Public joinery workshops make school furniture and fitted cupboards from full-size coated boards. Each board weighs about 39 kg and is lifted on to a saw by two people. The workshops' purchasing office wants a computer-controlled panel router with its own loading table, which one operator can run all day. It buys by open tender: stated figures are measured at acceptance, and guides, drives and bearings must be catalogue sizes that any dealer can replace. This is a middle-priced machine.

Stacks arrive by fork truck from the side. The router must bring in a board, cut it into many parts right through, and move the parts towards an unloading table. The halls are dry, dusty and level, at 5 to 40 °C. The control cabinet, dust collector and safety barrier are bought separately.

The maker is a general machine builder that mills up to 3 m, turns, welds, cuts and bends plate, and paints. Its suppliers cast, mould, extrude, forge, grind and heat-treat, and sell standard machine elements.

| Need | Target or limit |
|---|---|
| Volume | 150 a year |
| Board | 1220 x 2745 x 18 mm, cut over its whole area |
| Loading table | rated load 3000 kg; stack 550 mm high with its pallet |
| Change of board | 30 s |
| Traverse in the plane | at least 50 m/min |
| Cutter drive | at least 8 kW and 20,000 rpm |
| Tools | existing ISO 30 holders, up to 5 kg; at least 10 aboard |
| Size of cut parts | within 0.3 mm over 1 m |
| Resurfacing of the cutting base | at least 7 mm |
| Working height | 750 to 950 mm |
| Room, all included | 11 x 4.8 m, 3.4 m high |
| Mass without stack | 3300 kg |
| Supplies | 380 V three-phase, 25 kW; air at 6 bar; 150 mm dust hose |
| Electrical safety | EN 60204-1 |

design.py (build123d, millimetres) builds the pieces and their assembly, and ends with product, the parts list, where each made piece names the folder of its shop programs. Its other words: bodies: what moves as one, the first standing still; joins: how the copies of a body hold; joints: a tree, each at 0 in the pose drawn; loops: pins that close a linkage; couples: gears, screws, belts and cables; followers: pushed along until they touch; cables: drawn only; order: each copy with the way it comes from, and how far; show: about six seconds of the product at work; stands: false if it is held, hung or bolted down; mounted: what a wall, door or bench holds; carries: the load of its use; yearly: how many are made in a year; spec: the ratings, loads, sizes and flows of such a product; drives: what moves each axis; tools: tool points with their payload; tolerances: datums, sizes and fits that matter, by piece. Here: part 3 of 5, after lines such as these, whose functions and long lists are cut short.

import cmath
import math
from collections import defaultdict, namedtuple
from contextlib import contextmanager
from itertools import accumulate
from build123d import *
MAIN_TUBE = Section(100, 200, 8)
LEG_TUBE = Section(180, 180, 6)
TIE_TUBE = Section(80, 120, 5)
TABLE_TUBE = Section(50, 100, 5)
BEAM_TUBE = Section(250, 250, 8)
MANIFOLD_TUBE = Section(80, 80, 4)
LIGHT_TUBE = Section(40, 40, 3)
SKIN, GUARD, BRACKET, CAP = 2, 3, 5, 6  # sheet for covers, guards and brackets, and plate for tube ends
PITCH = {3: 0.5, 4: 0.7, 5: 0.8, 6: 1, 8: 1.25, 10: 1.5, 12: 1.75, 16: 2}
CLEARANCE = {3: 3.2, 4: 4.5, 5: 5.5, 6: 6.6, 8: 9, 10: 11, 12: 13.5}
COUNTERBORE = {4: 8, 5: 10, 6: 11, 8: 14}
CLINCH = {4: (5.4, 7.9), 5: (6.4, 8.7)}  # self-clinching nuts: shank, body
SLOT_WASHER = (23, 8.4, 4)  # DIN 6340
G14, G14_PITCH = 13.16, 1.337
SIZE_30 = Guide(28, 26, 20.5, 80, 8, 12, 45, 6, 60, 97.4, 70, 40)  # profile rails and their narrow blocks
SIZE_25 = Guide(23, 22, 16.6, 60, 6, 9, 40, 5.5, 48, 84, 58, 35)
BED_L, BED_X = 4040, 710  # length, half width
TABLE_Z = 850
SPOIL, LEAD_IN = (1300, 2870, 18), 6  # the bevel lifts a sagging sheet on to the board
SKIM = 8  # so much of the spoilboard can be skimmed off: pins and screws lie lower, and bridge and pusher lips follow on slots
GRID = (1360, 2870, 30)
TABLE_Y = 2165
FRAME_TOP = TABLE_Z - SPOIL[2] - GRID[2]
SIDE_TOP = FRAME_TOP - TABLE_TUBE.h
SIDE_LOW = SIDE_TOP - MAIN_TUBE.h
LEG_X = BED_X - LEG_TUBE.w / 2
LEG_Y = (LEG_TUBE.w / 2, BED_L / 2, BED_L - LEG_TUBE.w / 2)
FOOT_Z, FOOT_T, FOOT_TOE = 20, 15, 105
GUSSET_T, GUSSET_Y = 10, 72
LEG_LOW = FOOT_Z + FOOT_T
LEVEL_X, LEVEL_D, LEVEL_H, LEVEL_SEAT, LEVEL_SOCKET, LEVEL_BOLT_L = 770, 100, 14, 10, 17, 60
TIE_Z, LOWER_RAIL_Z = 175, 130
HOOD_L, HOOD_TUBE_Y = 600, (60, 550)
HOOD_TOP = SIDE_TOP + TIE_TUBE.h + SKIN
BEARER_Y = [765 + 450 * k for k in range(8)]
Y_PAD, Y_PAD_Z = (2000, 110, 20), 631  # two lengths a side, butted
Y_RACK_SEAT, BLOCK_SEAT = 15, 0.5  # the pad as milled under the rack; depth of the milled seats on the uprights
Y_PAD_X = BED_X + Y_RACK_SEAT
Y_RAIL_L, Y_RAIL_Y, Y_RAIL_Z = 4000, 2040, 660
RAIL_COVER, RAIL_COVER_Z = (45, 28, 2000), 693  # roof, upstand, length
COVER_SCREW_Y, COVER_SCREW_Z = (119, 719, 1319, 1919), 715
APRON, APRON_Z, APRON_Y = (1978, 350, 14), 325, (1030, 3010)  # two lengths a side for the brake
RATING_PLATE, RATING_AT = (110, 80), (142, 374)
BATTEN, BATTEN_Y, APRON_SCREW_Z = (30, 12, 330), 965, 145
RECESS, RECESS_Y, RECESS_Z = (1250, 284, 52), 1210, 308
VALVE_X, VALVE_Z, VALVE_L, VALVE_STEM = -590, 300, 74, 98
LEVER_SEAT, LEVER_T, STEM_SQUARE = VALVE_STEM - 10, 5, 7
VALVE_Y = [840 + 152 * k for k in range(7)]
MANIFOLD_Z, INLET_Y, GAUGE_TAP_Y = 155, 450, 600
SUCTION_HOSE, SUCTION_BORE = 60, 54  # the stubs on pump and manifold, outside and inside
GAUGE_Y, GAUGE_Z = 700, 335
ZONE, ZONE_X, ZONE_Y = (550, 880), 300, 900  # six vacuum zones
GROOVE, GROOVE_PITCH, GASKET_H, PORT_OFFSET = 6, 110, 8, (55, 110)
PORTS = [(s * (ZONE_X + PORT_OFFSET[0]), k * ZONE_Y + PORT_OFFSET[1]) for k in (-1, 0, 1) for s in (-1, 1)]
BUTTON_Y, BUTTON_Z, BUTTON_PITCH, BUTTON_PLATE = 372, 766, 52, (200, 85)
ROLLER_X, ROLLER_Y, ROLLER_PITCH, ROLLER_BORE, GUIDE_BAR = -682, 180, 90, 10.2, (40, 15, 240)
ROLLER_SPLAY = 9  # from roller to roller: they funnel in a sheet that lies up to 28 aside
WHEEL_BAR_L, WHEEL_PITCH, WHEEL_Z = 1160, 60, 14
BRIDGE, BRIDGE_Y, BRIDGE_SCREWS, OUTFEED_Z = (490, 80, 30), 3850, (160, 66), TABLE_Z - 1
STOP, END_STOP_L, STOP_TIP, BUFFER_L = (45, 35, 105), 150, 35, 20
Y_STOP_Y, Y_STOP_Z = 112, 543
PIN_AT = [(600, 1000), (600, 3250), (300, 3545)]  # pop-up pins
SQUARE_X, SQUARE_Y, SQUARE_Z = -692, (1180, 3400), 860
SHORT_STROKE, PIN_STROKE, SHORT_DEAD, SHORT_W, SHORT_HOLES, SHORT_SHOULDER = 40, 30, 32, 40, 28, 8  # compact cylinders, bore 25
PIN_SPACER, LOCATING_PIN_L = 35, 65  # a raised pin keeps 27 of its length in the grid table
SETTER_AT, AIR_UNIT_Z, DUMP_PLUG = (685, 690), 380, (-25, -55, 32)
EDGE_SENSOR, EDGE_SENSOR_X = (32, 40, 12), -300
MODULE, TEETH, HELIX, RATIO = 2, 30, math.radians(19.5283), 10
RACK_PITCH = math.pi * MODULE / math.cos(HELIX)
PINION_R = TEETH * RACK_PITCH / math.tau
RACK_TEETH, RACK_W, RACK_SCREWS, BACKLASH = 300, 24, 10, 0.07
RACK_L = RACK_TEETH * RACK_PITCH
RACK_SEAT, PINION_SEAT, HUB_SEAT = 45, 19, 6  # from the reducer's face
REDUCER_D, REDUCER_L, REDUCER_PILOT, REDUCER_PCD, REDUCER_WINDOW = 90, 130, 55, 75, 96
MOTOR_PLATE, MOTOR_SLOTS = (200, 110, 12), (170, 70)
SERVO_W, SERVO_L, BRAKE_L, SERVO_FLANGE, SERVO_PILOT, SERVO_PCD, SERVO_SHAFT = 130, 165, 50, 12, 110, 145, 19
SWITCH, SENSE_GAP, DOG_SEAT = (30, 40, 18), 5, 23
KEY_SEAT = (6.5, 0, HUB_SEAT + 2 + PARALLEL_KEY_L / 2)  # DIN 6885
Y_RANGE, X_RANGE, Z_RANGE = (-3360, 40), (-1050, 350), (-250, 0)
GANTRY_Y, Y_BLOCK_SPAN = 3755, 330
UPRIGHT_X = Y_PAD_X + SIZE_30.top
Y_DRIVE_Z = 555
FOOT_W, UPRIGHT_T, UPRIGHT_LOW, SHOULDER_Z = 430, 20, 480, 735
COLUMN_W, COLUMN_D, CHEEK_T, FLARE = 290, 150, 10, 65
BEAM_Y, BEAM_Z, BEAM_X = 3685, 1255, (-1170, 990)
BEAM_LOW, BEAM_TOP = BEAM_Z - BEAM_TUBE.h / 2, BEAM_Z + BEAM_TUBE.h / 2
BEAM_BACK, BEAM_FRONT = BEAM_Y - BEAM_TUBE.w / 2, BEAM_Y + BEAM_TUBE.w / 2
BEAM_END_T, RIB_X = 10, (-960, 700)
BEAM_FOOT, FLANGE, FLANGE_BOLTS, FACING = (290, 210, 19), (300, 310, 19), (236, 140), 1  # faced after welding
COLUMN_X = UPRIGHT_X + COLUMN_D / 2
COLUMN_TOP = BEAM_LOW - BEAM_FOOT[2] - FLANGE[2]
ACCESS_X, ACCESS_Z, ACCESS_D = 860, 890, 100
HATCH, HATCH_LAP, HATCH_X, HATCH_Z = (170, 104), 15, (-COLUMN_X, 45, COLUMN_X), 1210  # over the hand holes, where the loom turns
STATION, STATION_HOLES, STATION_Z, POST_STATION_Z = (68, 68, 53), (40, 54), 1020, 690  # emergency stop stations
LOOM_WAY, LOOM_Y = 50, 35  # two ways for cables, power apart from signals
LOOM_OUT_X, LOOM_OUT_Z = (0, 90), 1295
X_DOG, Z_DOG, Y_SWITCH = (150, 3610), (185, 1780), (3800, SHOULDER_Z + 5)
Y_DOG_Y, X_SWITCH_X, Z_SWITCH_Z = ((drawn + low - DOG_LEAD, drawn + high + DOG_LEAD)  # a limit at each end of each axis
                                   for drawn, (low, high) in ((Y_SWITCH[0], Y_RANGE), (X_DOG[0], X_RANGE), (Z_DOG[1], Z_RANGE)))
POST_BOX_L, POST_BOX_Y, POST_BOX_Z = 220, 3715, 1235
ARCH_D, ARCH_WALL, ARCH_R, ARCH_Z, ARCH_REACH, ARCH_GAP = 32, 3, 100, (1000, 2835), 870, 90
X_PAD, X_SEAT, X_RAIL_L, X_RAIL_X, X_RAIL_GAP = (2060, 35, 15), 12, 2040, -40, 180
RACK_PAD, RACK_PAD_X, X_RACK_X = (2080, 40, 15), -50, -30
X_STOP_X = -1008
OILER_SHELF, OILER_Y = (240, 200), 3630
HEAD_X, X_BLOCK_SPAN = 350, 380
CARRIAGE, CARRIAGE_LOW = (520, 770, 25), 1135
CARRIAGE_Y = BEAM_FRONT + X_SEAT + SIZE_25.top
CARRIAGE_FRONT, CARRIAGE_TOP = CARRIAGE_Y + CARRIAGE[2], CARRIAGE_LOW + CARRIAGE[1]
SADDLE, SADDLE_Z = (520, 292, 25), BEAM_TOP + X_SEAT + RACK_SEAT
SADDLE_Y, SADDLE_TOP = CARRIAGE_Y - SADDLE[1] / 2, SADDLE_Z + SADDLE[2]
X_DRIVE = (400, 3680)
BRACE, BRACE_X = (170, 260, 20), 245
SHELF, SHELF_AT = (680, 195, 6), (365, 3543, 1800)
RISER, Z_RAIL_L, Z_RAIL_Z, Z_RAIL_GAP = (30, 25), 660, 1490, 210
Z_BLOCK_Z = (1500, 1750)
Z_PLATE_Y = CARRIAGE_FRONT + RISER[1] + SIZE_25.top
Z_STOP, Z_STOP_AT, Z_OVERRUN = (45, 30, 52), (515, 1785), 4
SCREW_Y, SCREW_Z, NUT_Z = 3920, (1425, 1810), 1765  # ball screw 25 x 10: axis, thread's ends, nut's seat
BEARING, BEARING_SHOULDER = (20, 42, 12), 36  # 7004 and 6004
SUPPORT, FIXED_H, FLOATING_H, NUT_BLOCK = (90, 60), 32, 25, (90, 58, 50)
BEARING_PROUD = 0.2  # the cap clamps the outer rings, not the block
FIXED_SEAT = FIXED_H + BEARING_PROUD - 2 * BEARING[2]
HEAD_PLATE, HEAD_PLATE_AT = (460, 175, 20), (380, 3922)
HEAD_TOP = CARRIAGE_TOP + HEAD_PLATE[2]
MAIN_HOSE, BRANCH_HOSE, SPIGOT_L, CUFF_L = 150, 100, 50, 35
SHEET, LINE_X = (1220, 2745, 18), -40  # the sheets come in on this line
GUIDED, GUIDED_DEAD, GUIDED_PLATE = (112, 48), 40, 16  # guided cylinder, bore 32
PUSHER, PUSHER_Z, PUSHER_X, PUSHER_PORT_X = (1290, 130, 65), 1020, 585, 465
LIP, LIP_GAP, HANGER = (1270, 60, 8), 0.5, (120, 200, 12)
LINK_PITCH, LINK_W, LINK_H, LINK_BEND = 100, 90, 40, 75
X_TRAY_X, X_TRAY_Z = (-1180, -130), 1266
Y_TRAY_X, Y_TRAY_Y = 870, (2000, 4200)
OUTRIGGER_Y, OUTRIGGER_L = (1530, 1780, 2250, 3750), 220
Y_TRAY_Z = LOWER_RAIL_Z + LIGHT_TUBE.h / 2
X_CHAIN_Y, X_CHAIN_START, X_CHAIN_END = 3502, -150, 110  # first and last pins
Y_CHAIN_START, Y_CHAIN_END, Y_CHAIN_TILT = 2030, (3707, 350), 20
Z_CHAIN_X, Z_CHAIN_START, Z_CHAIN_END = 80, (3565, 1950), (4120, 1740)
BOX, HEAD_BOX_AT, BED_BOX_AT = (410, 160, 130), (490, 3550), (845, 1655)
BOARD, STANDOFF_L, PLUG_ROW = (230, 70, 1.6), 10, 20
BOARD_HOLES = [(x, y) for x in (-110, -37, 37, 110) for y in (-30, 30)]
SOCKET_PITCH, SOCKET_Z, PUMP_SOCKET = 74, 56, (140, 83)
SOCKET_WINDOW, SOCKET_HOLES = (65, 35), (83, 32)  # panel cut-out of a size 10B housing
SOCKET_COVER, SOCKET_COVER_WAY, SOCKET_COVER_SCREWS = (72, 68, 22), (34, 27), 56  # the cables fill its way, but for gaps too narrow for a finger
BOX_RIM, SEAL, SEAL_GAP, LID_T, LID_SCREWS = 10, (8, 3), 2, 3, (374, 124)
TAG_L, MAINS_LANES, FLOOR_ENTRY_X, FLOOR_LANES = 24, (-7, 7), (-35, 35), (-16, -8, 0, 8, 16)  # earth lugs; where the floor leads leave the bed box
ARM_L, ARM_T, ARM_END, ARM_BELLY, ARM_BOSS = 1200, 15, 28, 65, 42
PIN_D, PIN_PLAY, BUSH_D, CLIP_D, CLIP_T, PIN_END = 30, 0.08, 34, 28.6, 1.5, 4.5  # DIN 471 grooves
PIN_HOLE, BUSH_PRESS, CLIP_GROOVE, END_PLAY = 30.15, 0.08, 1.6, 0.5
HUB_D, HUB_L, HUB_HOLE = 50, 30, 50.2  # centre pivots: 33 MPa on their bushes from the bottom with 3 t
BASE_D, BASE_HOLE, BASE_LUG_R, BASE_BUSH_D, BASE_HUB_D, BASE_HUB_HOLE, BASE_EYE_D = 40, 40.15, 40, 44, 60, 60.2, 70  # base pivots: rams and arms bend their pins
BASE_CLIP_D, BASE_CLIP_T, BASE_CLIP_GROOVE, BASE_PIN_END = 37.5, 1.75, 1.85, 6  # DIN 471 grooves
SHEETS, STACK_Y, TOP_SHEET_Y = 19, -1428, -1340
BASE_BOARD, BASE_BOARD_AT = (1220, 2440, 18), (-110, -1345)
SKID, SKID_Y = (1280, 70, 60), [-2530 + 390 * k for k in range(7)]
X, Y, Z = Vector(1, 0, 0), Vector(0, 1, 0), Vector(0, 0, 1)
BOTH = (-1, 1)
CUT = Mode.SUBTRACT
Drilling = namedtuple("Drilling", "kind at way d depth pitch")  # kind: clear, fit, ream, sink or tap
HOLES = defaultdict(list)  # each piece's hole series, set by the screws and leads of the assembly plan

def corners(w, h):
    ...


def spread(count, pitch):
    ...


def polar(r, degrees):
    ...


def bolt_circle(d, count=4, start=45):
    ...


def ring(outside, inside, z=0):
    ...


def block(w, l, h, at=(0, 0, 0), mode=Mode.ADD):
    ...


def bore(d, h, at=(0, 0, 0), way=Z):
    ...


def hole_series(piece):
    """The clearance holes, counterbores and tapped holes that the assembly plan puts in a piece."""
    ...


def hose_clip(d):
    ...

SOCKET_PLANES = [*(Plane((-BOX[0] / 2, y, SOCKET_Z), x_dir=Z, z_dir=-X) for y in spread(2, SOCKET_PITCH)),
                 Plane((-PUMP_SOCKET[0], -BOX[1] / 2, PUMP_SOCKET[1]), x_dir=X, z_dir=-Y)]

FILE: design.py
def make_suction_hose_clip():
    with BuildPart() as piece:
        hose_clip(SUCTION_HOSE)
    return piece.part


def make_tube_clamp():
    with BuildPart() as piece:
        block(76, 30, ARCH_D + 7, (0, 0, 1))  # it stands clear of its seat, so that it squeezes the tube
        bore(ARCH_D, 30, (0, -15, ARCH_D / 2), Y)
        block(ARCH_D, 30, ARCH_D / 2, mode=CUT)
        hole_series("Tube clamp")
    return piece.part


def make_bush():
    with BuildPart() as piece:
        extrude(ring(BUSH_D + BUSH_PRESS, PIN_D), ARM_T)
    return piece.part


def make_long_bush():
    with BuildPart() as piece:
        extrude(ring(BUSH_D + BUSH_PRESS, PIN_D), HUB_L)
    return piece.part


def make_base_bush():
    with BuildPart() as piece:
        extrude(ring(BASE_BUSH_D + BUSH_PRESS, BASE_D), HUB_L)
    return piece.part


def make_base_circlip():
    with BuildPart() as piece:
        extrude(ring(47, BASE_CLIP_D), BASE_CLIP_T)
        block(10, 3, BASE_CLIP_T, (21, 0, 0), CUT)
    return piece.part


def make_circlip():
    with BuildPart() as piece:
        extrude(ring(37, CLIP_D), CLIP_T)
        block(10, 3, CLIP_T, (16, 0, 0), CUT)
    return piece.part


# ================================================================ the work
def make_sheet_pack():
    with BuildPart() as piece:
        block(*SHEET[:2], SHEETS * SHEET[2])
    return piece.part


def make_faced_sheet():
    with BuildPart() as piece:
        block(*SHEET)
    return piece.part


def make_base_board():
    with BuildPart() as piece:
        block(*BASE_BOARD)
    return piece.part


def make_skid():
    with BuildPart() as piece:
        block(*SKID)
    return piece.part


# ================================================================ assembly plan
# The plan puts each copy in its place and on its body, in the order of assembly.
# Screws on the gantry, head and lift, and those of rails and racks, go in with medium thread locker.
PLACE, PLACES, BODY_OF = {}, defaultdict(list), {}
ORDER, JOINS, JOINTS, LOOPS, COUPLES, DRIVES, DOWELLED, SCREWS, DOWELS = [], [], [], [], [], [], set(), {}, {}
bench = {"body": "frame", "steps": ORDER}


def piece_of(copy):
    return copy.rpartition("-")[0]


def at(point, up=Z, along=None):
    """A place: the piece's origin at the point, its Z toward up and its X along."""
    return Plane(point, x_dir=along or (Y if abs(up.X) > 0.99 else X), z_dir=up).location


def on(copy, x=0, y=0, z=0):
    """Where a point of a piece lies in the machine."""
    return (PLACE[copy] * Pos(x, y, z)).position


def facing(copy, way=Z):
    return on(copy, *way) - on(copy)


def listed(vector):
    return [round(v, 4) + 0.0 for v in vector]


def step(copies, side=Z, travel=300, **words):
    """The copies come from one side, or by a list of moves, counted from their place outward."""
    way = {"path": [listed(move) for move in side]} if isinstance(side, list) else {"from": listed(side), "travel": travel}
    bench["steps"].append({"put": list(copies), **(words or way)})


def copy_of(piece, place, body=None, **joins):
    PLACES[piece].append(place)
    copy = f"{piece}-{len(PLACES[piece])}"
    PLACE[copy], BODY_OF[copy] = place, body or bench["body"]
    for how, others in joins.items():
        JOINS.extend([copy, other, how] for other in ([others] if isinstance(others, str) else others))
    return copy


def put(piece, place, side=Z, travel=300, body=None, **joins):
    copy = copy_of(piece, place, body, **joins)
    step([copy], side, travel)
    return copy


def put_unit(place, side, fixed, *moving):
    """A bought unit: its fixed piece, and (piece, body) or (piece, body, shift) for each part that moves."""
    copies = [copy_of(fixed, place), *(copy_of(piece, place * (shift[0] if shift else Pos()), body) for piece, body, *shift in moving)]
    step(copies, side)
    return copies


@contextmanager
def moving_as(body):
    before, bench["body"] = bench["body"], body
    yield
    bench["body"] = before


@contextmanager
def aside(name, side=Z, travel=600):
    """What is built on the bench first and then goes in as one."""
    before, bench["steps"] = bench["steps"], []
    yield
    before.append({"group": name, "steps": bench["steps"]})
    bench["steps"] = before
    step(["@" + name], side, travel)


def drill(copy, point, way, d, depth, kind="clear", pitch=0):
    back = PLACE[copy].inverse()
    mouth, ahead = ((back * Pos(p)).position for p in (Vector(point), Vector(point) + way))
    hole = Drilling(kind, tuple(round(v, 3) + 0.0 for v in mouth), tuple(listed(ahead - mouth)), d, depth, pitch)
    if hole not in HOLES[piece_of(copy)]:
        HOLES[piece_of(copy)].append(hole)


def screw(d, length, points, way, through, into, grip, sink=0, standard="ISO4762", brought=()):
    """A row of screws from points on the outer face, through grip mm of some copies, into another's thread or, with None, into nuts."""
    name = f"{'Cap' if standard == 'ISO4762' else 'Button'} screw M{d}x{length}"
    SCREWS[name] = (standard, d, length)
    row = []
    for point in map(Vector, points):
        row.append(copy_of(name, at(point + way * sink, -way)))
        for copy in through:
            drill(copy, point, way, CLEARANCE[d], grip)
        if sink:
            drill(through[0], point, way, COUNTERBORE[d], sink, "sink")
        if into:
            drill(into, point + way * grip, way, d, length + sink - grip + 2 * PITCH[d], "tap", PITCH[d])
    step(row, [way * -(length + sink + 5), *brought])
    return row


def button_screw(*row):
    return screw(*row, standard="ISO7380")


def dowel(d, length, points, way, through, into, grip, engaged, brought=(), together=True):
    """Dowels in holes that are reamed through both copies once they are set true, or in each on its own."""
    name = f"Dowel {d}x{length}"
    DOWELS[name] = (d, length)
    if together:
        DOWELLED.add((piece_of(through), piece_of(into)))
    for point in map(Vector, points):
        drill(through, point, way, d, grip, "ream")
        drill(into, point + way * grip, way, d, engaged + 2, "ream")
    step([copy_of(name, at(Vector(point) + way * (grip + engaged), -way), press=into) for point in points], [way * -(grip + engaged + 5), *brought])


def bolt(length, points, way, through, grip, brought=()):
    """M5 button screws with nylon-insert nuts, where the sheet is too thin for a thread."""
    button_screw(5, length, points, way, through, None, grip)
    step([copy_of("Stop nut", at(point + way * grip, way)) for point in points], [way * 20, *brought])


def clinch_nuts(d, wall, points, way):
    """Self-clinching nuts behind a skin, under points of its outer face."""
    for point in points:
        drill(wall, point, way, CLINCH[d][0], SKIN, "fit")
    step([copy_of(f"Clinch nut M{d}", at(point + way * SKIN, way), press=wall) for point in points], way, 20)
    return points


def screw_to_skin(length, nuts, way, cover, t):
    button_screw(4, length, [point - way * t for point in nuts], way, [cover], None, t)


def joint(name, kind, carrier, point, axis, limits=None, moves=None, **words):
    JOINTS.append({"name": name, "type": kind, "on": carrier, "moves": moves or name, "at": listed(point), "axis": listed(axis),
                   **({"range": listed(limits)} if limits else {}), **words})


def loop(a, b, point, axis, **words):
    LOOPS.append({"between": [a, b], "at": listed(point), "axis": listed(axis), **words})


def drive(name, by, rated, peak, speed, brake=False):
    DRIVES.append({"joint": name, "by": list(by), "rated": rated, "peak": peak, "speed": speed, "brake": brake})


def air_slide(name, cylinder, rod, limits, newtons):
    """A slide that an air cylinder works at 6 bar; it counts outward along the rod, and is rated at the given force."""
    way = facing(cylinder) * (-1 if piece_of(cylinder) == "Cup cylinder" else 1)
    joint(name, "slide", BODY_OF[cylinder], on(cylinder), way, limits)
    drive(name, (cylinder, rod), newtons, newtons, 250)


# ---------------------------------------------------------------- units that several axes share
def fit_guide(axis, guide, length, place, seats, screw_l, blocks, body, riser=None):
    """A profile rail with a screw in every hole, and its blocks."""
    rail = copy_of(f"{axis} rail", place)
    runners = [copy_of(f"{axis} block", place * Pos(along, 0, 0), body) for along in blocks]
    step([rail], facing(rail))
    holes = [on(rail, x, 0, guide.h) for x in spread((length - 30) // guide.pitch + 1, guide.pitch)]
    for seat in seats:
        row = [hole for hole in holes if seat == min(seats, key=lambda other: (on(other) - hole).length)]
        screw(guide.screw, screw_l, row, -facing(rail), [rail, riser] if riser else [rail], seat, guide.h + RISER[1] * bool(riser), guide.sink)
    for runner, along in zip(runners, blocks):
        step([runner], facing(rail, X), length / 2 - along + guide.block_l)
    return runners


def screw_to_blocks(plate, t, runners, guide, length, sink=0):
    for runner in runners:
        screw(guide.screw, length, [on(runner, x, y, guide.top + t) for x, y in corners(guide.holes, guide.holes)], -facing(runner), [plate], runner, t, sink)


def fit_rack(place, pad, screw_l):
    rack = copy_of("Rack", place)
    step([rack], facing(rack))
    screw(6, screw_l, [on(rack, RACK_L / 2 + x, RACK_W / 2, RACK_W) for x in spread(RACK_SCREWS, 200)], -facing(rack), [rack], pad, RACK_W, 7)
    return rack


def fit_servo(kind, place, flange, body):
    case, rotor = put_unit(place, -Plane(place).z_dir, kind, (f"{kind} rotor", body))
    screw(8, 25, [on(case, x, y, -SERVO_FLANGE) for x, y in bolt_circle(SERVO_PCD)], facing(case), [case], flange, SERVO_FLANGE)
    return case, rotor


def fit_rack_drive(name, axis, travel, place, wall_t, rack):
    """Servo, planetary reducer and helical pinion on a motor plate. The place's Z points along the shaft, its Y at the rack."""
    shaft, wheel, rotor_body = Plane(place).z_dir, f"{name} pinion", f"{name} rotor"
    gap = (place.inverse() * PLACE[rack]).position.X - (RACK_SEAT - PINION_SEAT) * math.tan(HELIX)
    in_mesh = Rot(0, 0, 90 - math.degrees(gap % RACK_PITCH / PINION_R))
    with aside(f"{name} geared motor", -shaft, 200):
        reducer, output, sun = put_unit(place, shaft, "Reducer", ("Reducer output", wheel, in_mesh), ("Reducer input", rotor_body))
        case, rotor = fit_servo("Servo", place * Pos(0, 0, -REDUCER_L), reducer, rotor_body)
    put("Key", place * in_mesh * at(KEY_SEAT, X, Z), facing(output, X), 60, wheel)
    plate = put("Motor plate", place, shaft)
    screw(6, 16, [on(plate, x, y, MOTOR_PLATE[2]) for x, y in bolt_circle(REDUCER_PCD)], -shaft, [plate], reducer, MOTOR_PLATE[2], 6.5)
    washers = [copy_of("Slot washer", at(on(plate, x, y, -wall_t), -shaft)) for x, y in corners(*MOTOR_SLOTS)]
    step(washers, -shaft, 40)
    screw(8, wall_t + 15, [on(washer, z=SLOT_WASHER[2]) for washer in washers], shaft, [], plate, wall_t + SLOT_WASHER[2])
    with moving_as(wheel):
        pinion = put("Pinion", place * in_mesh * Pos(0, 0, PINION_SEAT), shaft)
        washer = put("Pinion washer", place * Pos(0, 0, PINION_SEAT + RACK_W), shaft)
        screw(6, 16, [on(washer, z=2)], -shaft, [], output, 3)
    JOINS.append([sun, rotor, "clamp"])
    joint(wheel, "hinge", bench["body"], on(reducer), shaft)
    joint(rotor_body, "hinge", bench["body"], on(case), shaft)
    COUPLES.append({"follows": wheel, "drive": axis, "ratio": math.degrees(facing(plate, X).dot(travel) / PINION_R), "between": [pinion, rack], "unit": True})
    COUPLES.append({"follows": rotor_body, "drive": wheel, "ratio": RATIO, "between": [sun, output], "unit": True})
    return case, rotor


def put_guided(kind, place, side, body, out=0):
    return put_unit(place, side, kind, (f"{kind} rods", body, Pos(0, 0, out)))


def screw_guided(cylinder, back, seat, screw_l):
    screw(6, screw_l, [on(cylinder, x, 0, z - 60) - back * GUIDED[1] / 2 for x, z in corners(40, 80)], back, [cylinder], seat, GUIDED[1])


def screw_to_rods(plate, t, rods, length):
    with moving_as(BODY_OF[rods]):
        screw(6, length, [on(rods, x, y, GUIDED_PLATE + t) for x, y in corners(90, 28)], -facing(rods), [plate], rods, t)


def fit_switch(point, up, seat):
    switch = put("Home switch", at(point, up), up, 30)
    button_screw(4, 25, [on(switch, x, -12, SWITCH[2]) for x in (-10, 10)], -up, [switch], seat, SWITCH[2])


def fit_dog(axis, point, up, seat):
    screw(5, 30, [on(put(f"{axis} dog", at(point, up), up), z=DOG_SEAT)], -up, [], seat, DOG_SEAT)


def fit_stop_station(point, out, seat):
    place = at(point, out, Z.cross(out))
    station, _ = put_unit(place, out, "Stop station", ("Stop station head", None, Pos(0, 0, STATION[2])))
    screw(4, 12, [on(station, x, y, STATION[2]) for x, y in corners(*STATION_HOLES)[::3]], -out, [station], seat, STATION[2], STATION[2] - 5)


def fit_earth(point, up, along, seat, *box):
    """A lug under a screw of its own, on bare metal; in a box the screw bonds the box's floor too."""
    tag = put("Earth tag", at(point, up, along), up, 140)
    screw(5, 10, [on(tag, z=1.5)], -up, box, seat, 1.5 + SKIN * len(box))


def fit_valve_block(point, up, seat):
    valves = put("Air valve block", at(point, up), up)
    screw(4, 25, [on(valves, x, y, 20) for x, y in corners(170, 44)], -up, [valves], seat, 20)


def fit_spigot(kind, point, out, wall, t=SKIN):
    drill(wall, point, -out, (MAIN_HOSE if kind == "Main spigot" else BRANCH_HOSE) - 6, t)
    return put(kind, at(point, out), out, weld=wall)


def fill_box(box, grommets, turn=0):
    """The sealing grommets, the distribution board on its standoffs, and the sealed lid of a junction box."""
    for kind, point, out in grommets:
        drill(box, on(box, *point), -facing(box, out), LOOM_WAY, SKIN)
        put(kind, PLACE[box] * at(Vector(point) - out * SKIN, out, Z.cross(out)), facing(box, out), 30, snap=box)
    posts = []
    for x, y in BOARD_HOLES:
        drill(box, on(box, x, y, SKIN), -Z, 4.2, SKIN, "fit")
        posts.append(put("Standoff", at(on(box, x, y)), travel=140, press=box))
    board = put("Distribution board", PLACE[box] * Pos(0, 0, STANDOFF_L) * Rot(0, 0, turn), travel=140)
    for post in posts:
        screw(3, 6, [on(post, z=STANDOFF_L + BOARD[2])], -Z, [board], post, BOARD[2])
    put("Lid seal", PLACE[box] * Pos(0, 0, BOX[2]), travel=60, glue=box)
    lid = put("Box lid", PLACE[box] * Pos(0, 0, BOX[2] + SEAL_GAP), travel=60)
    button_screw(5, 12, [on(lid, x, y, LID_T) for x, y in corners(*LID_SCREWS)], -Z, [lid], box, LID_T)


# ---------------------------------------------------------------- cable chains
# A chain leaves its first pin along "out" and curls toward "curl" by "bend" degrees a link, runs straight,
# and makes up its whole "turn" at a knee so many links before its end.
Chain = namedtuple("Chain", "start end out curl travel links bend turn knee")

CHAINS = {
    "Y": Chain(Vector(Y_TRAY_X, Y_CHAIN_START, Y_TRAY_Z + GUARD + LINK_H / 2), Vector(Y_TRAY_X, *Y_CHAIN_END), Y, Z, Y, 28, 45, 180 + Y_CHAIN_TILT, 3),
    "X": Chain(Vector(X_CHAIN_START, X_CHAIN_Y, X_TRAY_Z + GUARD + LINK_H / 2), Vector(X_CHAIN_END, X_CHAIN_Y, SHELF_AT[2] + LINK_H / 2), -X, Z, X, 19, 60, 180, 2),
    "Z": Chain(Vector(Z_CHAIN_X, *Z_CHAIN_START), Vector(Z_CHAIN_X, *Z_CHAIN_END), Z, Y, Z, 12, 60, 180, 3),
}
LINKS = {}


def chain_pins(angles):
    """The pins as complex numbers: real along "out", imaginary toward "curl"."""
    return list(accumulate((cmath.rect(LINK_PITCH, math.radians(heading)) for heading in accumulate([0, *angles[:-1]])), initial=0j))


def chain_angles(chain, moved=0):
    """The angle at each hinge, with the axis moved so far."""
    def angles(lying, curled):
        done = [max(0, min(curled, (k - lying) * chain.bend)) for k in range(1, chain.links + 1)]
        hinges = [b - a for a, b in zip(done, done[1:])]
        hinges[-chain.knee] += chain.turn - curled
        return hinges

    reach = chain.end + chain.travel * moved - chain.start
    goal = complex(reach.dot(chain.out), reach.dot(chain.curl))
    lying, curled = max(1.5, (chain.links + (goal.real - goal.imag / 2) / LINK_PITCH) / 2 - 2.5), 160
    for _ in range(30):
        now, longer, tighter = (chain_pins(angles(lying + a, curled + b))[-1] for a, b in ((0, 0), (0.001, 0), (0, 0.001)))
        a, b, miss = longer - now, tighter - now, goal - now
        lying += 0.0005 * (miss / b).imag / (a / b).imag
        curled += 0.0005 * (miss / a).imag / (b / a).imag
    return angles(lying, curled)


DRAWN_ANGLES = {axis: chain_angles(chain) for axis, chain in CHAINS.items()}


def fit_chain(axis, fixed_seat, moving_seat, side, hung=False):
    chain, angles = CHAINS[axis], DRAWN_ANGLES[axis]
    pin, links = chain.out.cross(chain.curl), []
    bodies = [BODY_OF[fixed_seat], *(f"{axis} link {k}" for k in range(1, chain.links - 1)), BODY_OF[moving_seat]]
    with aside(f"{axis} chain", side):
        for k, (point, heading) in enumerate(zip(chain_pins(angles), accumulate([0, *angles]))):
            c, s = polar(1, heading)
            ahead, last = chain.out * c + chain.curl * s, k == chain.links - 1
            inside = pin.cross(ahead)
            place = at(chain.start + chain.out * point.real + chain.curl * point.imag, -inside if last or (hung and not k) else inside, ahead)
            links.append(copy_of("Chain link" if k and not last else "Chain end", place, bodies[k]))
            step(links[-1:], in_place="opened")  # its side bands snap over the pins of the link before
            LINKS.setdefault(axis, []).append((bodies[k], on(links[-1], LINK_PITCH / 2), ahead))
            if last:
                loop(bodies[k - 1], bodies[k], place.position, pin)
            elif k:
                joint(bodies[k], "hinge", bodies[k - 1], place.position, pin, (-20 * (k > 1) - angles[k - 1], LINK_BEND - angles[k - 1]), limp=True)
    for link, seat in ((links[0], fixed_seat), (links[-1], moving_seat)):
        with moving_as(BODY_OF[seat]):
            points = [on(link, LINK_PITCH / 2, y, 3 - LINK_H / 2) for y in (-25, 25)]
            if "tray" in seat:
                bolt(16, points, -facing(link), [link, seat], 3 + GUARD, [side[-1], Z * 1200])
            else:
                button_screw(5, 8, points, -facing(link), [link], seat, 3)


# ---------------------------------------------------------------- bed
def weld_bed():
    """The bed's weldment. Returns, by side, the copies that later steps screw to."""
    sides, mid_z = {s: {} for s in BOTH}, (SIDE_LOW + SIDE_TOP) / 2
    near = put("Side beam", at((MAIN_TUBE.w / 2 - BED_X, CAP, mid_z), Y))
    crosses = [put("Cross beam", at((MAIN_TUBE.w - BED_X, y, mid_z), X), weld=near) for y in LEG_Y]
    beams = {-1: near, 1: put("Side beam", at((BED_X - MAIN_TUBE.w / 2, CAP, mid_z), Y), X, weld=crosses)}
    for s, side in sides.items():
        out, beam = X * s, beams[s]
        put("Beam cap", PLACE[beam] * Pos(0, 0, -CAP), -Y, weld=beam)
        cap = put("Beam cap", PLACE[beam] * Pos(0, 0, BED_L - 2 * CAP), Y, weld=beam)
        side["legs"], side["feet"] = [], []
        for y, cross in zip(LEG_Y, crosses):
            top = put("Leg cap", at((s * LEG_X, y, SIDE_LOW - CAP)), -Z, weld=[beam, cross])
            leg = put("Leg", at((s * LEG_X, y, LEG_LOW)), out, weld=top)
            foot = put("Foot plate", at((s * LEG_X, y, FOOT_Z), Z, out), out, weld=leg)
            for k in BOTH:
                put("Foot gusset", at((s * BED_X, y + k * GUSSET_Y + s * GUSSET_T / 2, LEG_LOW), Y * -s, out), out, weld=[leg, foot])
            side["legs"].append(leg)
            side["feet"].append(foot)
        side["rails"] = [put("Lower rail", at((s * (BED_X - LIGHT_TUBE.w / 2), LEG_Y[k] + LEG_TUBE.w / 2, LOWER_RAIL_Z), Y), out, weld=side["legs"][k:k + 2])
                         for k in range(2)]
        side["battens"] = [[put("Batten", at((s * (BED_X + BATTEN[1] / 2), y + e * BATTEN_Y, APRON_Z - BATTEN[2] / 2), Z, Y * s), out, weld=side["legs"][k + (e > 0)])
                            for e in BOTH] for k, y in enumerate(APRON_Y)]
        side["pads"] = {k: put("Y pad", at((s * BED_X, Y_RAIL_Y + k * Y_PAD[0] / 2, Y_PAD_Z), out, Y * s), out, weld=beam) for k in BOTH}
        side["edge"] = put("Table edge", at((s * (BED_X - TABLE_TUBE.w / 2), HOOD_L, SIDE_TOP + TABLE_TUBE.h / 2), Y), weld=beam)
        side["stops"] = [put("Stop block", at((s * BED_X, Y_STOP_Y, Y_STOP_Z), out, Y), out, weld=beam),
                         put("End stop", at((s * (BED_X - 50), BED_L + STOP[0] / 2, Y_STOP_Z), out, -Y), Y, weld=cap)]
    for k, y in enumerate(LEG_Y):
        put("Leg tie", at((LEG_TUBE.w / 2 - LEG_X, y + (k - 1) * 38, TIE_Z), X), -Y, weld=[side["legs"][k] for side in sides.values()])
    for y in BEARER_Y:
        put("Bearer", at((TABLE_TUBE.w - BED_X, y, SIDE_TOP + TABLE_TUBE.h / 2), X), weld=list(beams.values()))
    for y in HOOD_TUBE_Y:
        put("Hood tube", at((10 - BED_X, y, SIDE_TOP + TIE_TUBE.h / 2), X), weld=list(beams.values()))
    for y in OUTRIGGER_Y:
        put("Outrigger", at((BED_X, y, LOWER_RAIL_Z), X), X, weld=sides[1]["rails"][y > LEG_Y[1]])
    put("Y tray", at((Y_TRAY_X, sum(Y_TRAY_Y) / 2, Y_TRAY_Z), Z, Y), weld=["Outrigger-3", "Outrigger-4"])
    for y in SQUARE_Y:
        put("Squaring lug", at((SQUARE_X, y, SQUARE_Z), X), weld=sides[-1]["edge"])
    half = MANIFOLD_TUBE.w / 2
    with aside("manifold", [Z * 40, X * -500]):
        manifold = put("Manifold", at((VALVE_X, LEG_TUBE.w, MANIFOLD_Z), Y), weld=sides[-1]["legs"][:2])
        for y in VALVE_Y:
            drill(manifold, on(put("Valve nipple", at((VALVE_X, y, MANIFOLD_Z + half)), weld=manifold)), -Z, 25, MANIFOLD_TUBE.wall)
        drill(manifold, on(put("Vacuum inlet", at((VALVE_X + half, INLET_Y, MANIFOLD_Z), X), X, weld=manifold)), -X, SUCTION_BORE - 4, MANIFOLD_TUBE.wall)
    return sides


def level_bed(sides):
    for s, side in sides.items():
        for y, foot in zip(LEG_Y, side["feet"]):
            drill(foot, (s * LEVEL_X, y, LEG_LOW), -Z, 16, FOOT_T, "tap", PITCH[16])
            put("Levelling pad", at((s * LEVEL_X, y, 0)), X * s)
            put("Levelling nut", at((s * LEVEL_X, y, LEG_LOW)), travel=150)
            put("Levelling bolt", at((s * LEVEL_X, y, LEVEL_SEAT + LEVEL_BOLT_L)), travel=150)


def fit_valves_and_aprons(sides):
    tap = (VALVE_X, GAUGE_TAP_Y, MANIFOLD_Z + MANIFOLD_TUBE.h / 2)
    drill("Manifold-1", tap, -Z, G14, MANIFOLD_TUBE.wall, "tap", G14_PITCH)
    put("Push in fitting", at(tap), travel=60)
    put("Suction hose clip", PLACE["Vacuum inlet-1"] * Pos(0, 0, SPIGOT_L - CUFF_L), X, CUFF_L + 10, clamp="Vacuum inlet-1")
    for k, y in enumerate(VALVE_Y):  # the first one lets air in to free the work, the others lead to a zone each
        name = f"valve {k + 1}"
        valve, ball = copy_of("Ball valve", at((VALVE_X, y, VALVE_Z))), copy_of("Valve ball", at((VALVE_X, y, VALVE_Z)), name)
        step([valve, ball], travel=40)
        put("Hose tail" if k else "Vent filter", at(on(valve, z=VALVE_L / 2)), travel=40)
        joint(name, "hinge", "frame", on(valve), -X, (0, 90), holds_by=[valve, ball])
    for s, side in sides.items():
        for y, battens in zip(APRON_Y, side["battens"]):
            place = at((s * (BED_X + APRON[2]), y, APRON_Z), X * -s, Y * -s)
            if s < 0 and y == APRON_Y[0]:
                with aside("valve panel", -X):
                    apron = put("Valve apron", place)
                    recess = put("Valve recess", at((on(apron, z=SKIN + RECESS[2]).X, RECESS_Y, RECESS_Z), -X, -Y), X, weld=apron)
                    dial = at((on(recess, z=SKIN).X, GAUGE_Y, GAUGE_Z), -X)
                    nuts = clinch_nuts(4, recess, [(dial * Pos(point)).position for point in bolt_circle(118, 3, 30)], X)
            else:
                apron = put("Apron", place, [X * s * 60, Y * (BED_L / 2 - y) / 5, Z * 900])
            for batten in battens:
                button_screw(6, 12, [(place.position.X, on(batten).Y, APRON_Z + k * APRON_SCREW_Z) for k in BOTH], X * -s, [apron], batten, SKIN)
    for k, y in enumerate(VALVE_Y):
        with moving_as(f"valve {k + 1}"):
            lever = put("Valve lever" if k else "Blue valve lever", at((VALVE_X, y, VALVE_Z)), -X)
            button_screw(5, 12, [on(lever, -LEVER_SEAT - LEVER_T)], X, [], f"Valve ball-{k + 1}", 0.5)
    put("Rating plate", at((-BED_X - APRON[2], *RATING_AT), -X), -X, glue="Valve apron-1")
    screw_to_skin(8, nuts, X, put("Vacuum gauge", dial, -X), 3)
    unit = put("Air unit", at((LEG_X, BED_L, AIR_UNIT_Z), Y, -X), Y)
    screw(5, 10, [on(unit, x, -16, 4) for x in (-58, 58)], -Y, [unit], sides[1]["legs"][2], 4)


def fit_compact_cylinder(name, kind, stroke, place, seats, t, screw_l, tip, sink=0):
    way = Plane(place).z_dir
    cylinder, rod = put_unit(place, -way, kind, (f"{kind} rod", name))
    screw(5, screw_l, [on(cylinder, x, y, t) for x, y in corners(SHORT_HOLES, SHORT_HOLES)], -way, seats, cylinder, t, sink)
    end = put(tip, place * Pos(0, 0, SHORT_SHOULDER), way, body=name)
    drill(end, on(end), way, 8, 14, "tap", PITCH[8])
    air_slide(name, cylinder, rod, (0, stroke), 290)


def fit_table(sides):
    fit_valve_block((300, LEG_Y[1] - MAIN_TUBE.w / 2, SIDE_LOW + 80), -Y, "Cross beam-2")
    with aside("vacuum table"):
        table = put("Grid table", at((0, TABLE_Y, FRAME_TOP)))
        for x, y in PORTS:
            put("Hose tail", at(on(table, x, y), -Z), -Z)
        for k, point in enumerate(PIN_AT, 1):
            drill(table, (*point, FRAME_TOP + GRID[2]), -Z, 20.2, GRID[2])  # it guides the pin
            spacer = put("Pin spacer", at((*point, FRAME_TOP - PIN_SPACER)), -Z)
            drill(spacer, (*point, FRAME_TOP), -Z, 22, PIN_SPACER)
            fit_compact_cylinder(f"locating pin {k}", "Pin cylinder", PIN_STROKE, PLACE[spacer], [table, spacer], GRID[2] + PIN_SPACER, 65, "Locating pin", 8)
    for k, y in enumerate(BEARER_Y[:-1], 1):
        screw(5, 25, [(x, y, FRAME_TOP + GRID[2]) for x in spread(3, 640)], -Z, [table], f"Bearer-{k}", GRID[2], 12)
    for k, y in enumerate(SQUARE_Y, 1):
        fit_compact_cylinder(f"squaring pad {k}", "Short cylinder", SHORT_STROKE, at((SQUARE_X, y, SQUARE_Z), X), [f"Squaring lug-{k}"], CAP, 16, "Squaring pad")
    for x in spread(2, 2 * ZONE_X):
        for y in spread(3, ZONE_Y):
            put("Zone gasket", at(on(table, x, y, GRID[2] - GROOVE)))
    board = put("Spoilboard", at(on(table, z=GRID[2])))
    button_screw(6, 16, [on(board, x, y, SPOIL[2]) for x in spread(2, SPOIL[0] - 60) for y in spread(4, ZONE_Y)], -Z, [board], table, SPOIL[2], SKIM + 5.5)
    for point in PIN_AT:
        drill(board, (*point, TABLE_Z), -Z, 21, SPOIL[2])
    setter = put("Tool setter", at((*SETTER_AT, FRAME_TOP)))
    screw(5, 12, [on(setter, 0, y, 6) for y in (-28, 28)], -Z, [setter], sides[1]["edge"], 6)
    bridge = put("Outfeed bridge", at((0, BRIDGE_Y, OUTFEED_Z), -Z))
    for s, side in sides.items():
        button_screw(5, 10, [(s * (BED_X + GUARD), BRIDGE_Y + k * BRIDGE_SCREWS[0], OUTFEED_Z - BRIDGE_SCREWS[1]) for k in BOTH], X * -s, [], side["edge"], GUARD)


def fit_infeed():
    with aside("infeed hood"):
        hood = put("Infeed hood", at((0, HOOD_L / 2, HOOD_TOP), -Z))
        bar = put("Guide bar", at((ROLLER_X, ROLLER_Y - GUIDE_BAR[2] / 2, HOOD_TOP + GUIDE_BAR[1] / 2), Y), weld=hood)
        for s in BOTH:
            clinch_nuts(5, hood, [Vector(s * BED_X, COVER_SCREW_Y[0], COVER_SCREW_Z)], X * -s)
        clinch_nuts(5, hood, [Vector(BED_X, Y_DOG_Y[0], Y_SWITCH[1])], -X)
        nuts = clinch_nuts(4, hood, [Vector(-BED_X, BUTTON_Y + y, BUTTON_Z + z) for y, z in corners(BUTTON_PLATE[0] - 18, BUTTON_PLATE[1] - 18)], X)
        plate = put("Button plate", at((-BED_X, BUTTON_Y, BUTTON_Z), -X), -X)
        screw_to_skin(8, nuts, X, plate, SKIN)
        for kind, x in zip(("Push button", "Stop button", "Push button"), spread(3, BUTTON_PITCH)):
            for wall in (plate, hood):
                drill(wall, on(plate, x, 0, SKIN), X, 22.3, 2 * SKIN)  # IEC 60947-5-1
            put(kind, at(on(plate, x, 0, SKIN), -X), -X)
            put("Contact block", at(on(plate, x, 0, -SKIN), -X), X)
    for k, y in enumerate(HOOD_TUBE_Y, 1):
        button_screw(5, 8, [(x, y + 24, HOOD_TOP) for x in spread(3, 600)], -Z, [hood], f"Hood tube-{k}", SKIN)
    sensor = put("Edge sensor", at((EDGE_SENSOR_X, HOOD_TUBE_Y[1], HOOD_TOP)))  # the draw is measured from the sheet's edge, wherever the pack lies
    screw(4, 20, [on(sensor, x, 10, EDGE_SENSOR[2]) for x in (-10, 10)], -Z, [sensor, hood], "Hood tube-2", EDGE_SENSOR[2] + SKIN)
    for k, (x, y) in enumerate(zip(spread(3, ROLLER_SPLAY), spread(3, ROLLER_PITCH)), 1):
        seat = Vector(ROLLER_X + x, ROLLER_Y + y, HOOD_TOP + GUIDE_BAR[1])
        drill(bar, seat, -Z, 8, GUIDE_BAR[1], "tap", PITCH[8])
        put("Guide roller", at(seat + Z * 0.2), body=f"guide roller {k}")
        put("Shoulder screw", at(seat))
        joint(f"guide roller {k}", "hinge", "frame", seat + Z * 20, Z)
    channel, wheels = put_unit(at((0, HOOD_TUBE_Y[0] - 10, HOOD_TOP)), Z, "Wheel bar", ("Wheel bar wheels", "infeed wheels"))
    ends = [on(channel, s * (WHEEL_BAR_L / 2 + 26), 0, 2) for s in BOTH]
    for end in ends:  # a size wider than the screws ask, because they lie far apart
        drill(channel, end, -Z, CLEARANCE[6], 2)
    button_screw(5, 10, ends, -Z, [hood], "Hood tube-1", 2 + SKIN)
    joint("infeed wheels", "hinge", "frame", on(wheels, z=WHEEL_Z), X)


def fit_y_ways(s, side):
    out = X * s
    side["racks"] = {k: fit_rack(at((s * Y_PAD_X, Y_RAIL_Y + (k - s) * RACK_L / 2, Y_DRIVE_Z + PINION_R), out, Y * s), side["pads"][k], 30) for k in (s, -s)}
    side["blocks"] = fit_guide("Y", SIZE_30, Y_RAIL_L, at((s * (Y_PAD_X + BLOCK_SEAT), Y_RAIL_Y, Y_RAIL_Z), out), list(side["pads"].values()), 25,
                               [GANTRY_Y - Y_RAIL_Y + y for y in spread(2, Y_BLOCK_SPAN)], "gantry")
    for shift in (0, RAIL_COVER[2] + 2):
        cover = put("Rail cover", at((s * BED_X, (BED_L - RAIL_COVER[2] - 2) / 2 + shift, RAIL_COVER_Z), Y * -s, out), out)
        for y in COVER_SCREW_Y:
            button_screw(5, 8, [(s * (BED_X + SKIN), y + shift, COVER_SCREW_Z)], -out, [cover], side["edge"] if y + shift > HOOD_L else None, SKIN)
    for stop in side["stops"]:
        fit_buffer(stop)
    fit_dog("Y", (s * BED_X, Y_DOG_Y[1], Y_SWITCH[1]), out, side["edge"])  # each side homes on its own
    if s > 0:
        fit_dog("Y", (BED_X, Y_DOG_Y[0], Y_SWITCH[1]), out, None)


def fit_buffer(stop):
    length = END_STOP_L if piece_of(stop) == "End stop" else STOP[2]
    screw_in_buffer(stop, on(stop, STOP[0] / 2, 0, length - STOP_TIP), facing(stop, X))


def screw_in_buffer(stop, seat, way):
    drill(stop, seat, -way, 8, 23, "tap", PITCH[8])
    put("Buffer", at(seat, way), way, 50)


def fit_z_stop(place, seat):
    stop = put("Z stop", place, Plane(place).z_dir)
    screw(6, 65, [on(stop, x, 0, Z_STOP[2]) for x in (-14, 14)], -facing(stop), [stop], seat, Z_STOP[2])
    return stop


def fit_bed_box():
    box = put("Bed box", at((*BED_BOX_AT, Y_TRAY_Z), Z, Y), X)
    for k, y in enumerate(OUTRIGGER_Y[:2], 1):
        button_screw(5, 8, [(BED_BOX_AT[0] + x, y, Y_TRAY_Z + SKIN) for x in (-45, 45)], -Z, [box], f"Outrigger-{k}", SKIN)
    for k, x, along in ((1, 0, -Y), (2, -20, Y), (2, 0, Y)):  # from the cabinet, to the gantry, to the head
        fit_earth((BED_BOX_AT[0] + x, OUTRIGGER_Y[k - 1], Y_TRAY_Z + SKIN), Z, along, f"Outrigger-{k}", box)
    sockets = []
    for plane in SOCKET_PLANES:  # motor power; encoders, 24 V, signals and stop circuit; pump and power pack
        place, out = PLACE[box] * plane.location, facing(box, plane.z_dir)
        sockets.append((place, out, clinch_nuts(4, box, [(place * Pos(point)).position for point in corners(*SOCKET_HOLES)], -out)))
    for k, (place, out, nuts) in enumerate(sockets):  # once all nuts are in, which the covers would bar
        screw_to_skin(10, nuts, -out, put("Cabinet socket", place, out), 5)
        if k != 1:  # the other two carry mains
            cover = put("Socket cover", place, [out * -30, X * -5, Z * 140])  # clear of the box's rim
            button_screw(4, 10, [on(cover, 0, y) for y in spread(2, SOCKET_COVER_SCREWS)], -out, [box], cover, SKIN)
    fill_box(box, [*((kind, (BOX[0] / 2, y, SOCKET_Z), X) for kind, y in zip(("Power grommet", "Signal grommet"), spread(2, SOCKET_PITCH))),
                   *(("Floor grommet", (x, -BOX[1] / 2, 36), -Y) for x in FLOOR_ENTRY_X), ("Mains grommet", (PUMP_SOCKET[0], -BOX[1] / 2, PUMP_SOCKET[1]), -Y)])


# ---------------------------------------------------------------- gantry
def fit_upright(s, side):
    out, name = X * s, "far" if s > 0 else "near"
    across = lambda y, t, z: at((s * UPRIGHT_X, y + s * t / 2, z), Y * -s, out)
    with aside(f"{name} upright", [Z * -10, out * 500]):
        plate = put("Upright plate", at((s * (UPRIGHT_X + UPRIGHT_T / 2) - UPRIGHT_T / 2, GANTRY_Y, Y_DRIVE_Z), X))
        cheeks = [put(kind, across(BEAM_Y + k * (COLUMN_W - CHEEK_T) / 2, CHEEK_T, SHOULDER_Z), Y * k, weld=plate)
                  for k, kind in zip(BOTH, ("Upright cheek", "Front cheek"))]
        web = put("Upright web", at((s * (UPRIGHT_X + COLUMN_D - CHEEK_T), BEAM_Y, (SHOULDER_Z + COLUMN_TOP) / 2), out), out, weld=cheeks)
        side["flange"] = put("Upright flange", at((s * COLUMN_X, BEAM_Y, COLUMN_TOP)), weld=[plate, web, *cheeks])
        for k, cheek in zip(BOTH, cheeks):
            cover = put("Access cover", at((s * ACCESS_X, BEAM_Y + k * COLUMN_W / 2, ACCESS_Z), Y * k), Y * k)
            button_screw(5, 12, [on(cover, x, y, SKIN) for x, y in bolt_circle(ACCESS_D - 18)], Y * -k, [cover], cheek, SKIN)
        motor = fit_rack_drive(f"{name} Y", "Y", Y, at((s * UPRIGHT_X, GANTRY_Y, Y_DRIVE_Z), -out, Y * -s), UPRIGHT_T, side["racks"][1])
        fit_switch((s * UPRIGHT_X, *Y_SWITCH), -out, plate)
        station = Vector(s * ACCESS_X, BEAM_Y + COLUMN_W / 2, STATION_Z)  # at hand where the upright hides the hood's stop button
        drill(cheeks[1], station, -Y, 16, CHEEK_T)
        fit_stop_station(station, Y, cheeks[1])
    grip = UPRIGHT_T - 2 * BLOCK_SEAT
    for runner in side["blocks"]:  # size 30 blocks are tapped M8, 10 deep: heavy washers keep the screws off the bottom
        washers = [copy_of("Slot washer", PLACE[runner] * Pos(x, y, SIZE_30.top + grip)) for x, y in corners(SIZE_30.holes, SIZE_30.holes)]
        step(washers, out, 40)
        for washer in washers:
            drill(plate, on(washer), -out, CLEARANCE[SIZE_30.screw], grip)
        screw(SIZE_30.screw, 30, [on(washer, z=SLOT_WASHER[2]) for washer in washers], -out, [], runner, grip + SLOT_WASHER[2])
    with aside(f"{name} drive cover", out):
        roof = put("Cover roof", across(GANTRY_Y, 0, UPRIGHT_LOW))
        walls = [put("Cover side", across(GANTRY_Y + k * (FOOT_W + SKIN) / 2, SKIN, UPRIGHT_LOW), Y * k, weld=roof) for k in BOTH]
        put("Cover top", at((s * (COLUMN_X + 3), GANTRY_Y + (COLUMN_W - CHEEK_T) / 2, SHOULDER_Z - 1 - SKIN)), weld=[roof, walls[1]])
    for k, wall in zip(BOTH, walls):
        button_screw(6, 12, [(s * (UPRIGHT_X + UPRIGHT_T / 2), GANTRY_Y + k * (FOOT_W / 2 + SKIN), z) for z in (UPRIGHT_LOW + 25, SHOULDER_Z - 30)], Y * -k, [wall], plate, SKIN)
    return plate, motor


def fit_beam(sides):
    with aside("beam"):
        beam = put("Gantry beam", at((BEAM_X[0], BEAM_Y, BEAM_Z), X))
        ends, feet = {}, {}
        for s, rib_x, end_x in zip(BOTH, RIB_X, BEAM_X):
            put("Beam rib", at((rib_x, BEAM_Y, BEAM_Z), X), X * s, 400, weld=beam)
            ends[s] = put("Beam end", at((end_x, BEAM_Y, BEAM_Z), X * s), X * s, weld=beam)
            feet[s] = put("Beam foot", at((s * COLUMN_X, BEAM_Y, BEAM_LOW), -Z), -Z, weld=beam)
        drill(ends[1], on(ends[1]), X, 20, BEAM_END_T)  # for the oiler's cable and pipes
        pads = [put("X pad", at((X_RAIL_X, BEAM_FRONT, BEAM_Z + z), Y, -X), Y, weld=beam) for z in spread(2, X_RAIL_GAP)]
        rack_y = X_DRIVE[1] + PINION_R
        rack_pad = put("Rack pad", at((RACK_PAD_X, rack_y + RACK_W / 2, BEAM_TOP)), weld=beam)
        stops = [put("Stop block", at((X_STOP_X, BEAM_FRONT, BEAM_Z), Y, X), Y, weld=beam),
                 put("End stop", at((BEAM_X[1] + BEAM_END_T + STOP[0] / 2, BEAM_FRONT - 60, BEAM_Z), Y, -X), X, weld=ends[1])]
        post_box = put("Post box", at((BEAM_X[0] - BEAM_END_T, POST_BOX_Y, POST_BOX_Z), -X), -X, weld=ends[-1])
        put("Post box cap", PLACE[post_box] * Pos(0, 0, POST_BOX_L), -X, weld=post_box)
        shelf = put("Oiler shelf", at((BEAM_X[1] + BEAM_END_T + OILER_SHELF[0] / 2, OILER_Y, BEAM_LOW + 10)), X, weld=ends[1])
        for s in BOTH:
            put("Pusher hanger", at((s * PUSHER_X, BEAM_BACK, PUSHER_Z + 20 + HANGER[1] / 2), -Y), -Y, weld=beam)
    for s, side in sides.items():
        for x in spread(2, FLANGE_BOLTS[0]):
            screw(12, 35, [on(side["flange"], x, y) for y in spread(2, FLANGE_BOLTS[1])], Z, [side["flange"]], feet[s], FLANGE[2], brought=[X * x / 2, Y * 500])
            dowel(10, 30, [on(side["flange"], x)], Z, side["flange"], feet[s], FLANGE[2], 12, [X * x / 2, Y * 500])
    for point, inward in [*((Vector(s * COLUMN_X, BEAM_Y + k * LOOM_Y, BEAM_LOW), Z) for s in BOTH for k in BOTH), *((Vector(x, BEAM_BACK, LOOM_OUT_Z), Y) for x in LOOM_OUT_X)]:
        drill(beam, point, inward, LOOM_WAY, BEAM_TUBE.wall)
        put("Beam grommet", at(point, inward), [Z * (HATCH_Z - BEAM_LOW), Y * -500] if inward == Z else -Y, snap=beam)
    for x in HATCH_X:
        hatch = put("Beam hatch", at((x, BEAM_BACK, HATCH_Z), -Y), -Y)
        button_screw(5, 10, [on(hatch, u, v, SKIN) for u, v in corners(HATCH[0] - 20, HATCH[1] - 20)], Y, [hatch], beam, SKIN)
    rack = fit_rack(at((X_RACK_X - RACK_L / 2, rack_y, BEAM_TOP + X_SEAT)), rack_pad, 25)
    blocks = [runner for pad in pads for runner in fit_guide("X", SIZE_25, X_RAIL_L, at((X_RAIL_X, BEAM_FRONT + X_SEAT, on(pad).Z), Y), [pad], 20,
                                                             [HEAD_X - X_RAIL_X + x for x in spread(2, X_BLOCK_SPAN)], "carriage")]
    for stop in stops:
        fit_buffer(stop)
    for x in X_SWITCH_X:
        fit_switch((x, X_DOG[1], BEAM_TOP), Z, beam)
    fit_earth((70, BEAM_BACK, LOOM_OUT_Z + 50), -Y, -X, beam)
    oiler = put("Oiler", at(on(shelf, z=CAP)))
    screw(6, 10, [on(oiler, x, y, 4) for x, y in corners(120, 160)], -Z, [oiler], shelf, 4)
    return beam, rack, blocks


def fit_ball_screw(plate):
    axis = lambda z: at((HEAD_X, SCREW_Y, z))

    def from_behind(support, z):
        screw(8, 45, [(HEAD_X + x, CARRIAGE_Y, z) for x in (-35, 35)], Y, [plate], support, CARRIAGE[2])
        dowel(6, 30, [(HEAD_X + x, CARRIAGE_Y, z) for x in (-22, 22)], Y, plate, support, CARRIAGE[2], 9)

    floating = put("Floating bearing block", axis(SCREW_Z[0] - FLOATING_H), Y)
    from_behind(floating, SCREW_Z[0] - FLOATING_H / 2)
    with aside("ball screw"):
        spindle, nut = copy_of("Ball screw", axis(SCREW_Z[0]), "Z screw"), copy_of("Ball nut", axis(NUT_Z), "slide")
        step([spindle, nut])
        with moving_as("slide"):
            housing = put("Nut housing", axis(NUT_Z - NUT_BLOCK[2]), -Z, 400)
            screw(6, 25, [on(nut, x, y, 12) for x, y in bolt_circle(51)], -Z, [nut], housing, 12)  # DIN 69051 flange
        tail = axis(SCREW_Z[0] - BEARING[2])
        step([copy_of("Tail bearing inner", tail, "Z screw", press=spindle), copy_of("Tail bearing outer", tail)], -Z)
    fixed = put("Fixed bearing block", axis(SCREW_Z[1] - FIXED_SEAT))
    from_behind(fixed, on(fixed).Z + FIXED_H / 2 - 3)
    for k in range(2):
        seat = axis(SCREW_Z[1] + k * BEARING[2])
        step([copy_of("Thrust bearing inner", seat, "Z screw"), copy_of("Thrust bearing outer", seat)])
    top = SCREW_Z[1] + 2 * BEARING[2]
    put("Lock nut", axis(top), body="Z screw")
    cap = put("Bearing cap", axis(top))
    screw(5, 16, [on(cap, x, y, CAP) for x, y in corners(50, 36)], -Z, [cap], fixed, CAP + BEARING_PROUD)
    coupling = put("Coupling", axis(top + 18), body="Z screw", clamp=spindle)
    head = put("Head plate", axis(CARRIAGE_TOP))
    screw(8, 35, [(HEAD_X + x, CARRIAGE_Y + CARRIAGE[2] / 2, HEAD_TOP) for x in (-180, -100, 100, 240)], -Z, [head], plate, HEAD_PLATE[2])
    dowel(6, 30, [(HEAD_X + x, CARRIAGE_Y + CARRIAGE[2] / 2, HEAD_TOP) for x in (-120, 160)], -Z, head, plate, HEAD_PLATE[2], 12)
    motor = fit_servo("Brake servo", at((HEAD_X, SCREW_Y, HEAD_TOP), -Z, -Y), head, "Z screw")
    JOINS.append([coupling, motor[1], "clamp"])
    joint("Z screw", "hinge", "carriage", on(cap), Z)
    COUPLES.append({"follows": "Z screw", "drive": "Z", "ratio": -36, "between": [spindle, nut], "unit": True})
    drive("Z", motor, 3050, 7800, 250, brake=True)  # 5.4 N m, 13.8 at its peak, on a lead of 10
    return housing, head


def fit_carriage(rack, x_blocks):
    with aside("carriage", Vector(math.sin(HELIX), 0, math.cos(HELIX))):  # lowered along the rack's teeth
        plate = put("Carriage plate", at((HEAD_X, CARRIAGE_Y, CARRIAGE_LOW + CARRIAGE[1] / 2), Y))
        fit_valve_block((HEAD_X + 80, CARRIAGE_Y, CARRIAGE_TOP - 150), -Y, plate)
        saddle = put("Saddle", at((HEAD_X, SADDLE_Y, SADDLE_Z)), -Y)
        screw(8, 35, [(HEAD_X + s * x, CARRIAGE_FRONT, SADDLE_Z + SADDLE[2] / 2) for s in BOTH for x in (60, 140, 210)], -Y, [plate], saddle, CARRIAGE[2], 9)
        for x in (HEAD_X - BRACE_X, HEAD_X + BRACE_X):
            brace = put("Saddle brace", at((x + BRACE[2] / 2, CARRIAGE_Y, SADDLE_TOP), -X, -Y))
            screw(8, 35, [(x, CARRIAGE_FRONT, SADDLE_TOP + z) for z in (70, 220)], -Y, [plate], brace, CARRIAGE[2], 9)
            screw(8, 35, [(x, CARRIAGE_Y - y, SADDLE_Z) for y in (50, 140)], Z, [saddle], brace, SADDLE[2], 9)
        drive("X", fit_rack_drive("X", "X", X, at((*X_DRIVE, SADDLE_Z), -Z, -X), SADDLE[2], rack), 1500, 3900, 1000)
        fit_dog("X", (*X_DOG, SADDLE_Z), -Z, saddle)
        z_blocks = []
        for x in spread(2, Z_RAIL_GAP):
            riser = put("Rail riser", at((HEAD_X + x, CARRIAGE_FRONT, Z_RAIL_Z), Y, Z), Y)
            z_blocks += fit_guide("Z", SIZE_25, Z_RAIL_L, PLACE[riser] * Pos(0, 0, RISER[1]), [plate], 50, [z - Z_RAIL_Z for z in Z_BLOCK_Z], "slide", riser)
        housing, head = fit_ball_screw(plate)
        for s, end, z in zip(BOTH, Z_RANGE, Z_SWITCH_Z):
            fit_switch((Z_DOG[0], CARRIAGE_FRONT, z), Y, plate)
            stop = fit_z_stop(at((Z_STOP_AT[0], CARRIAGE_FRONT, Z_STOP_AT[1] + end + s * (Z_STOP[1] + BUFFER_L + Z_OVERRUN)), Y, X * s), plate)
            screw_in_buffer(stop, on(stop, 0, Z_STOP[1] / 2, (Z_PLATE_Y - CARRIAGE_FRONT) / 2), Z * -s)
    screw_to_blocks(plate, CARRIAGE[2], x_blocks, SIZE_25, 25, 7)
    return saddle, head, housing, z_blocks
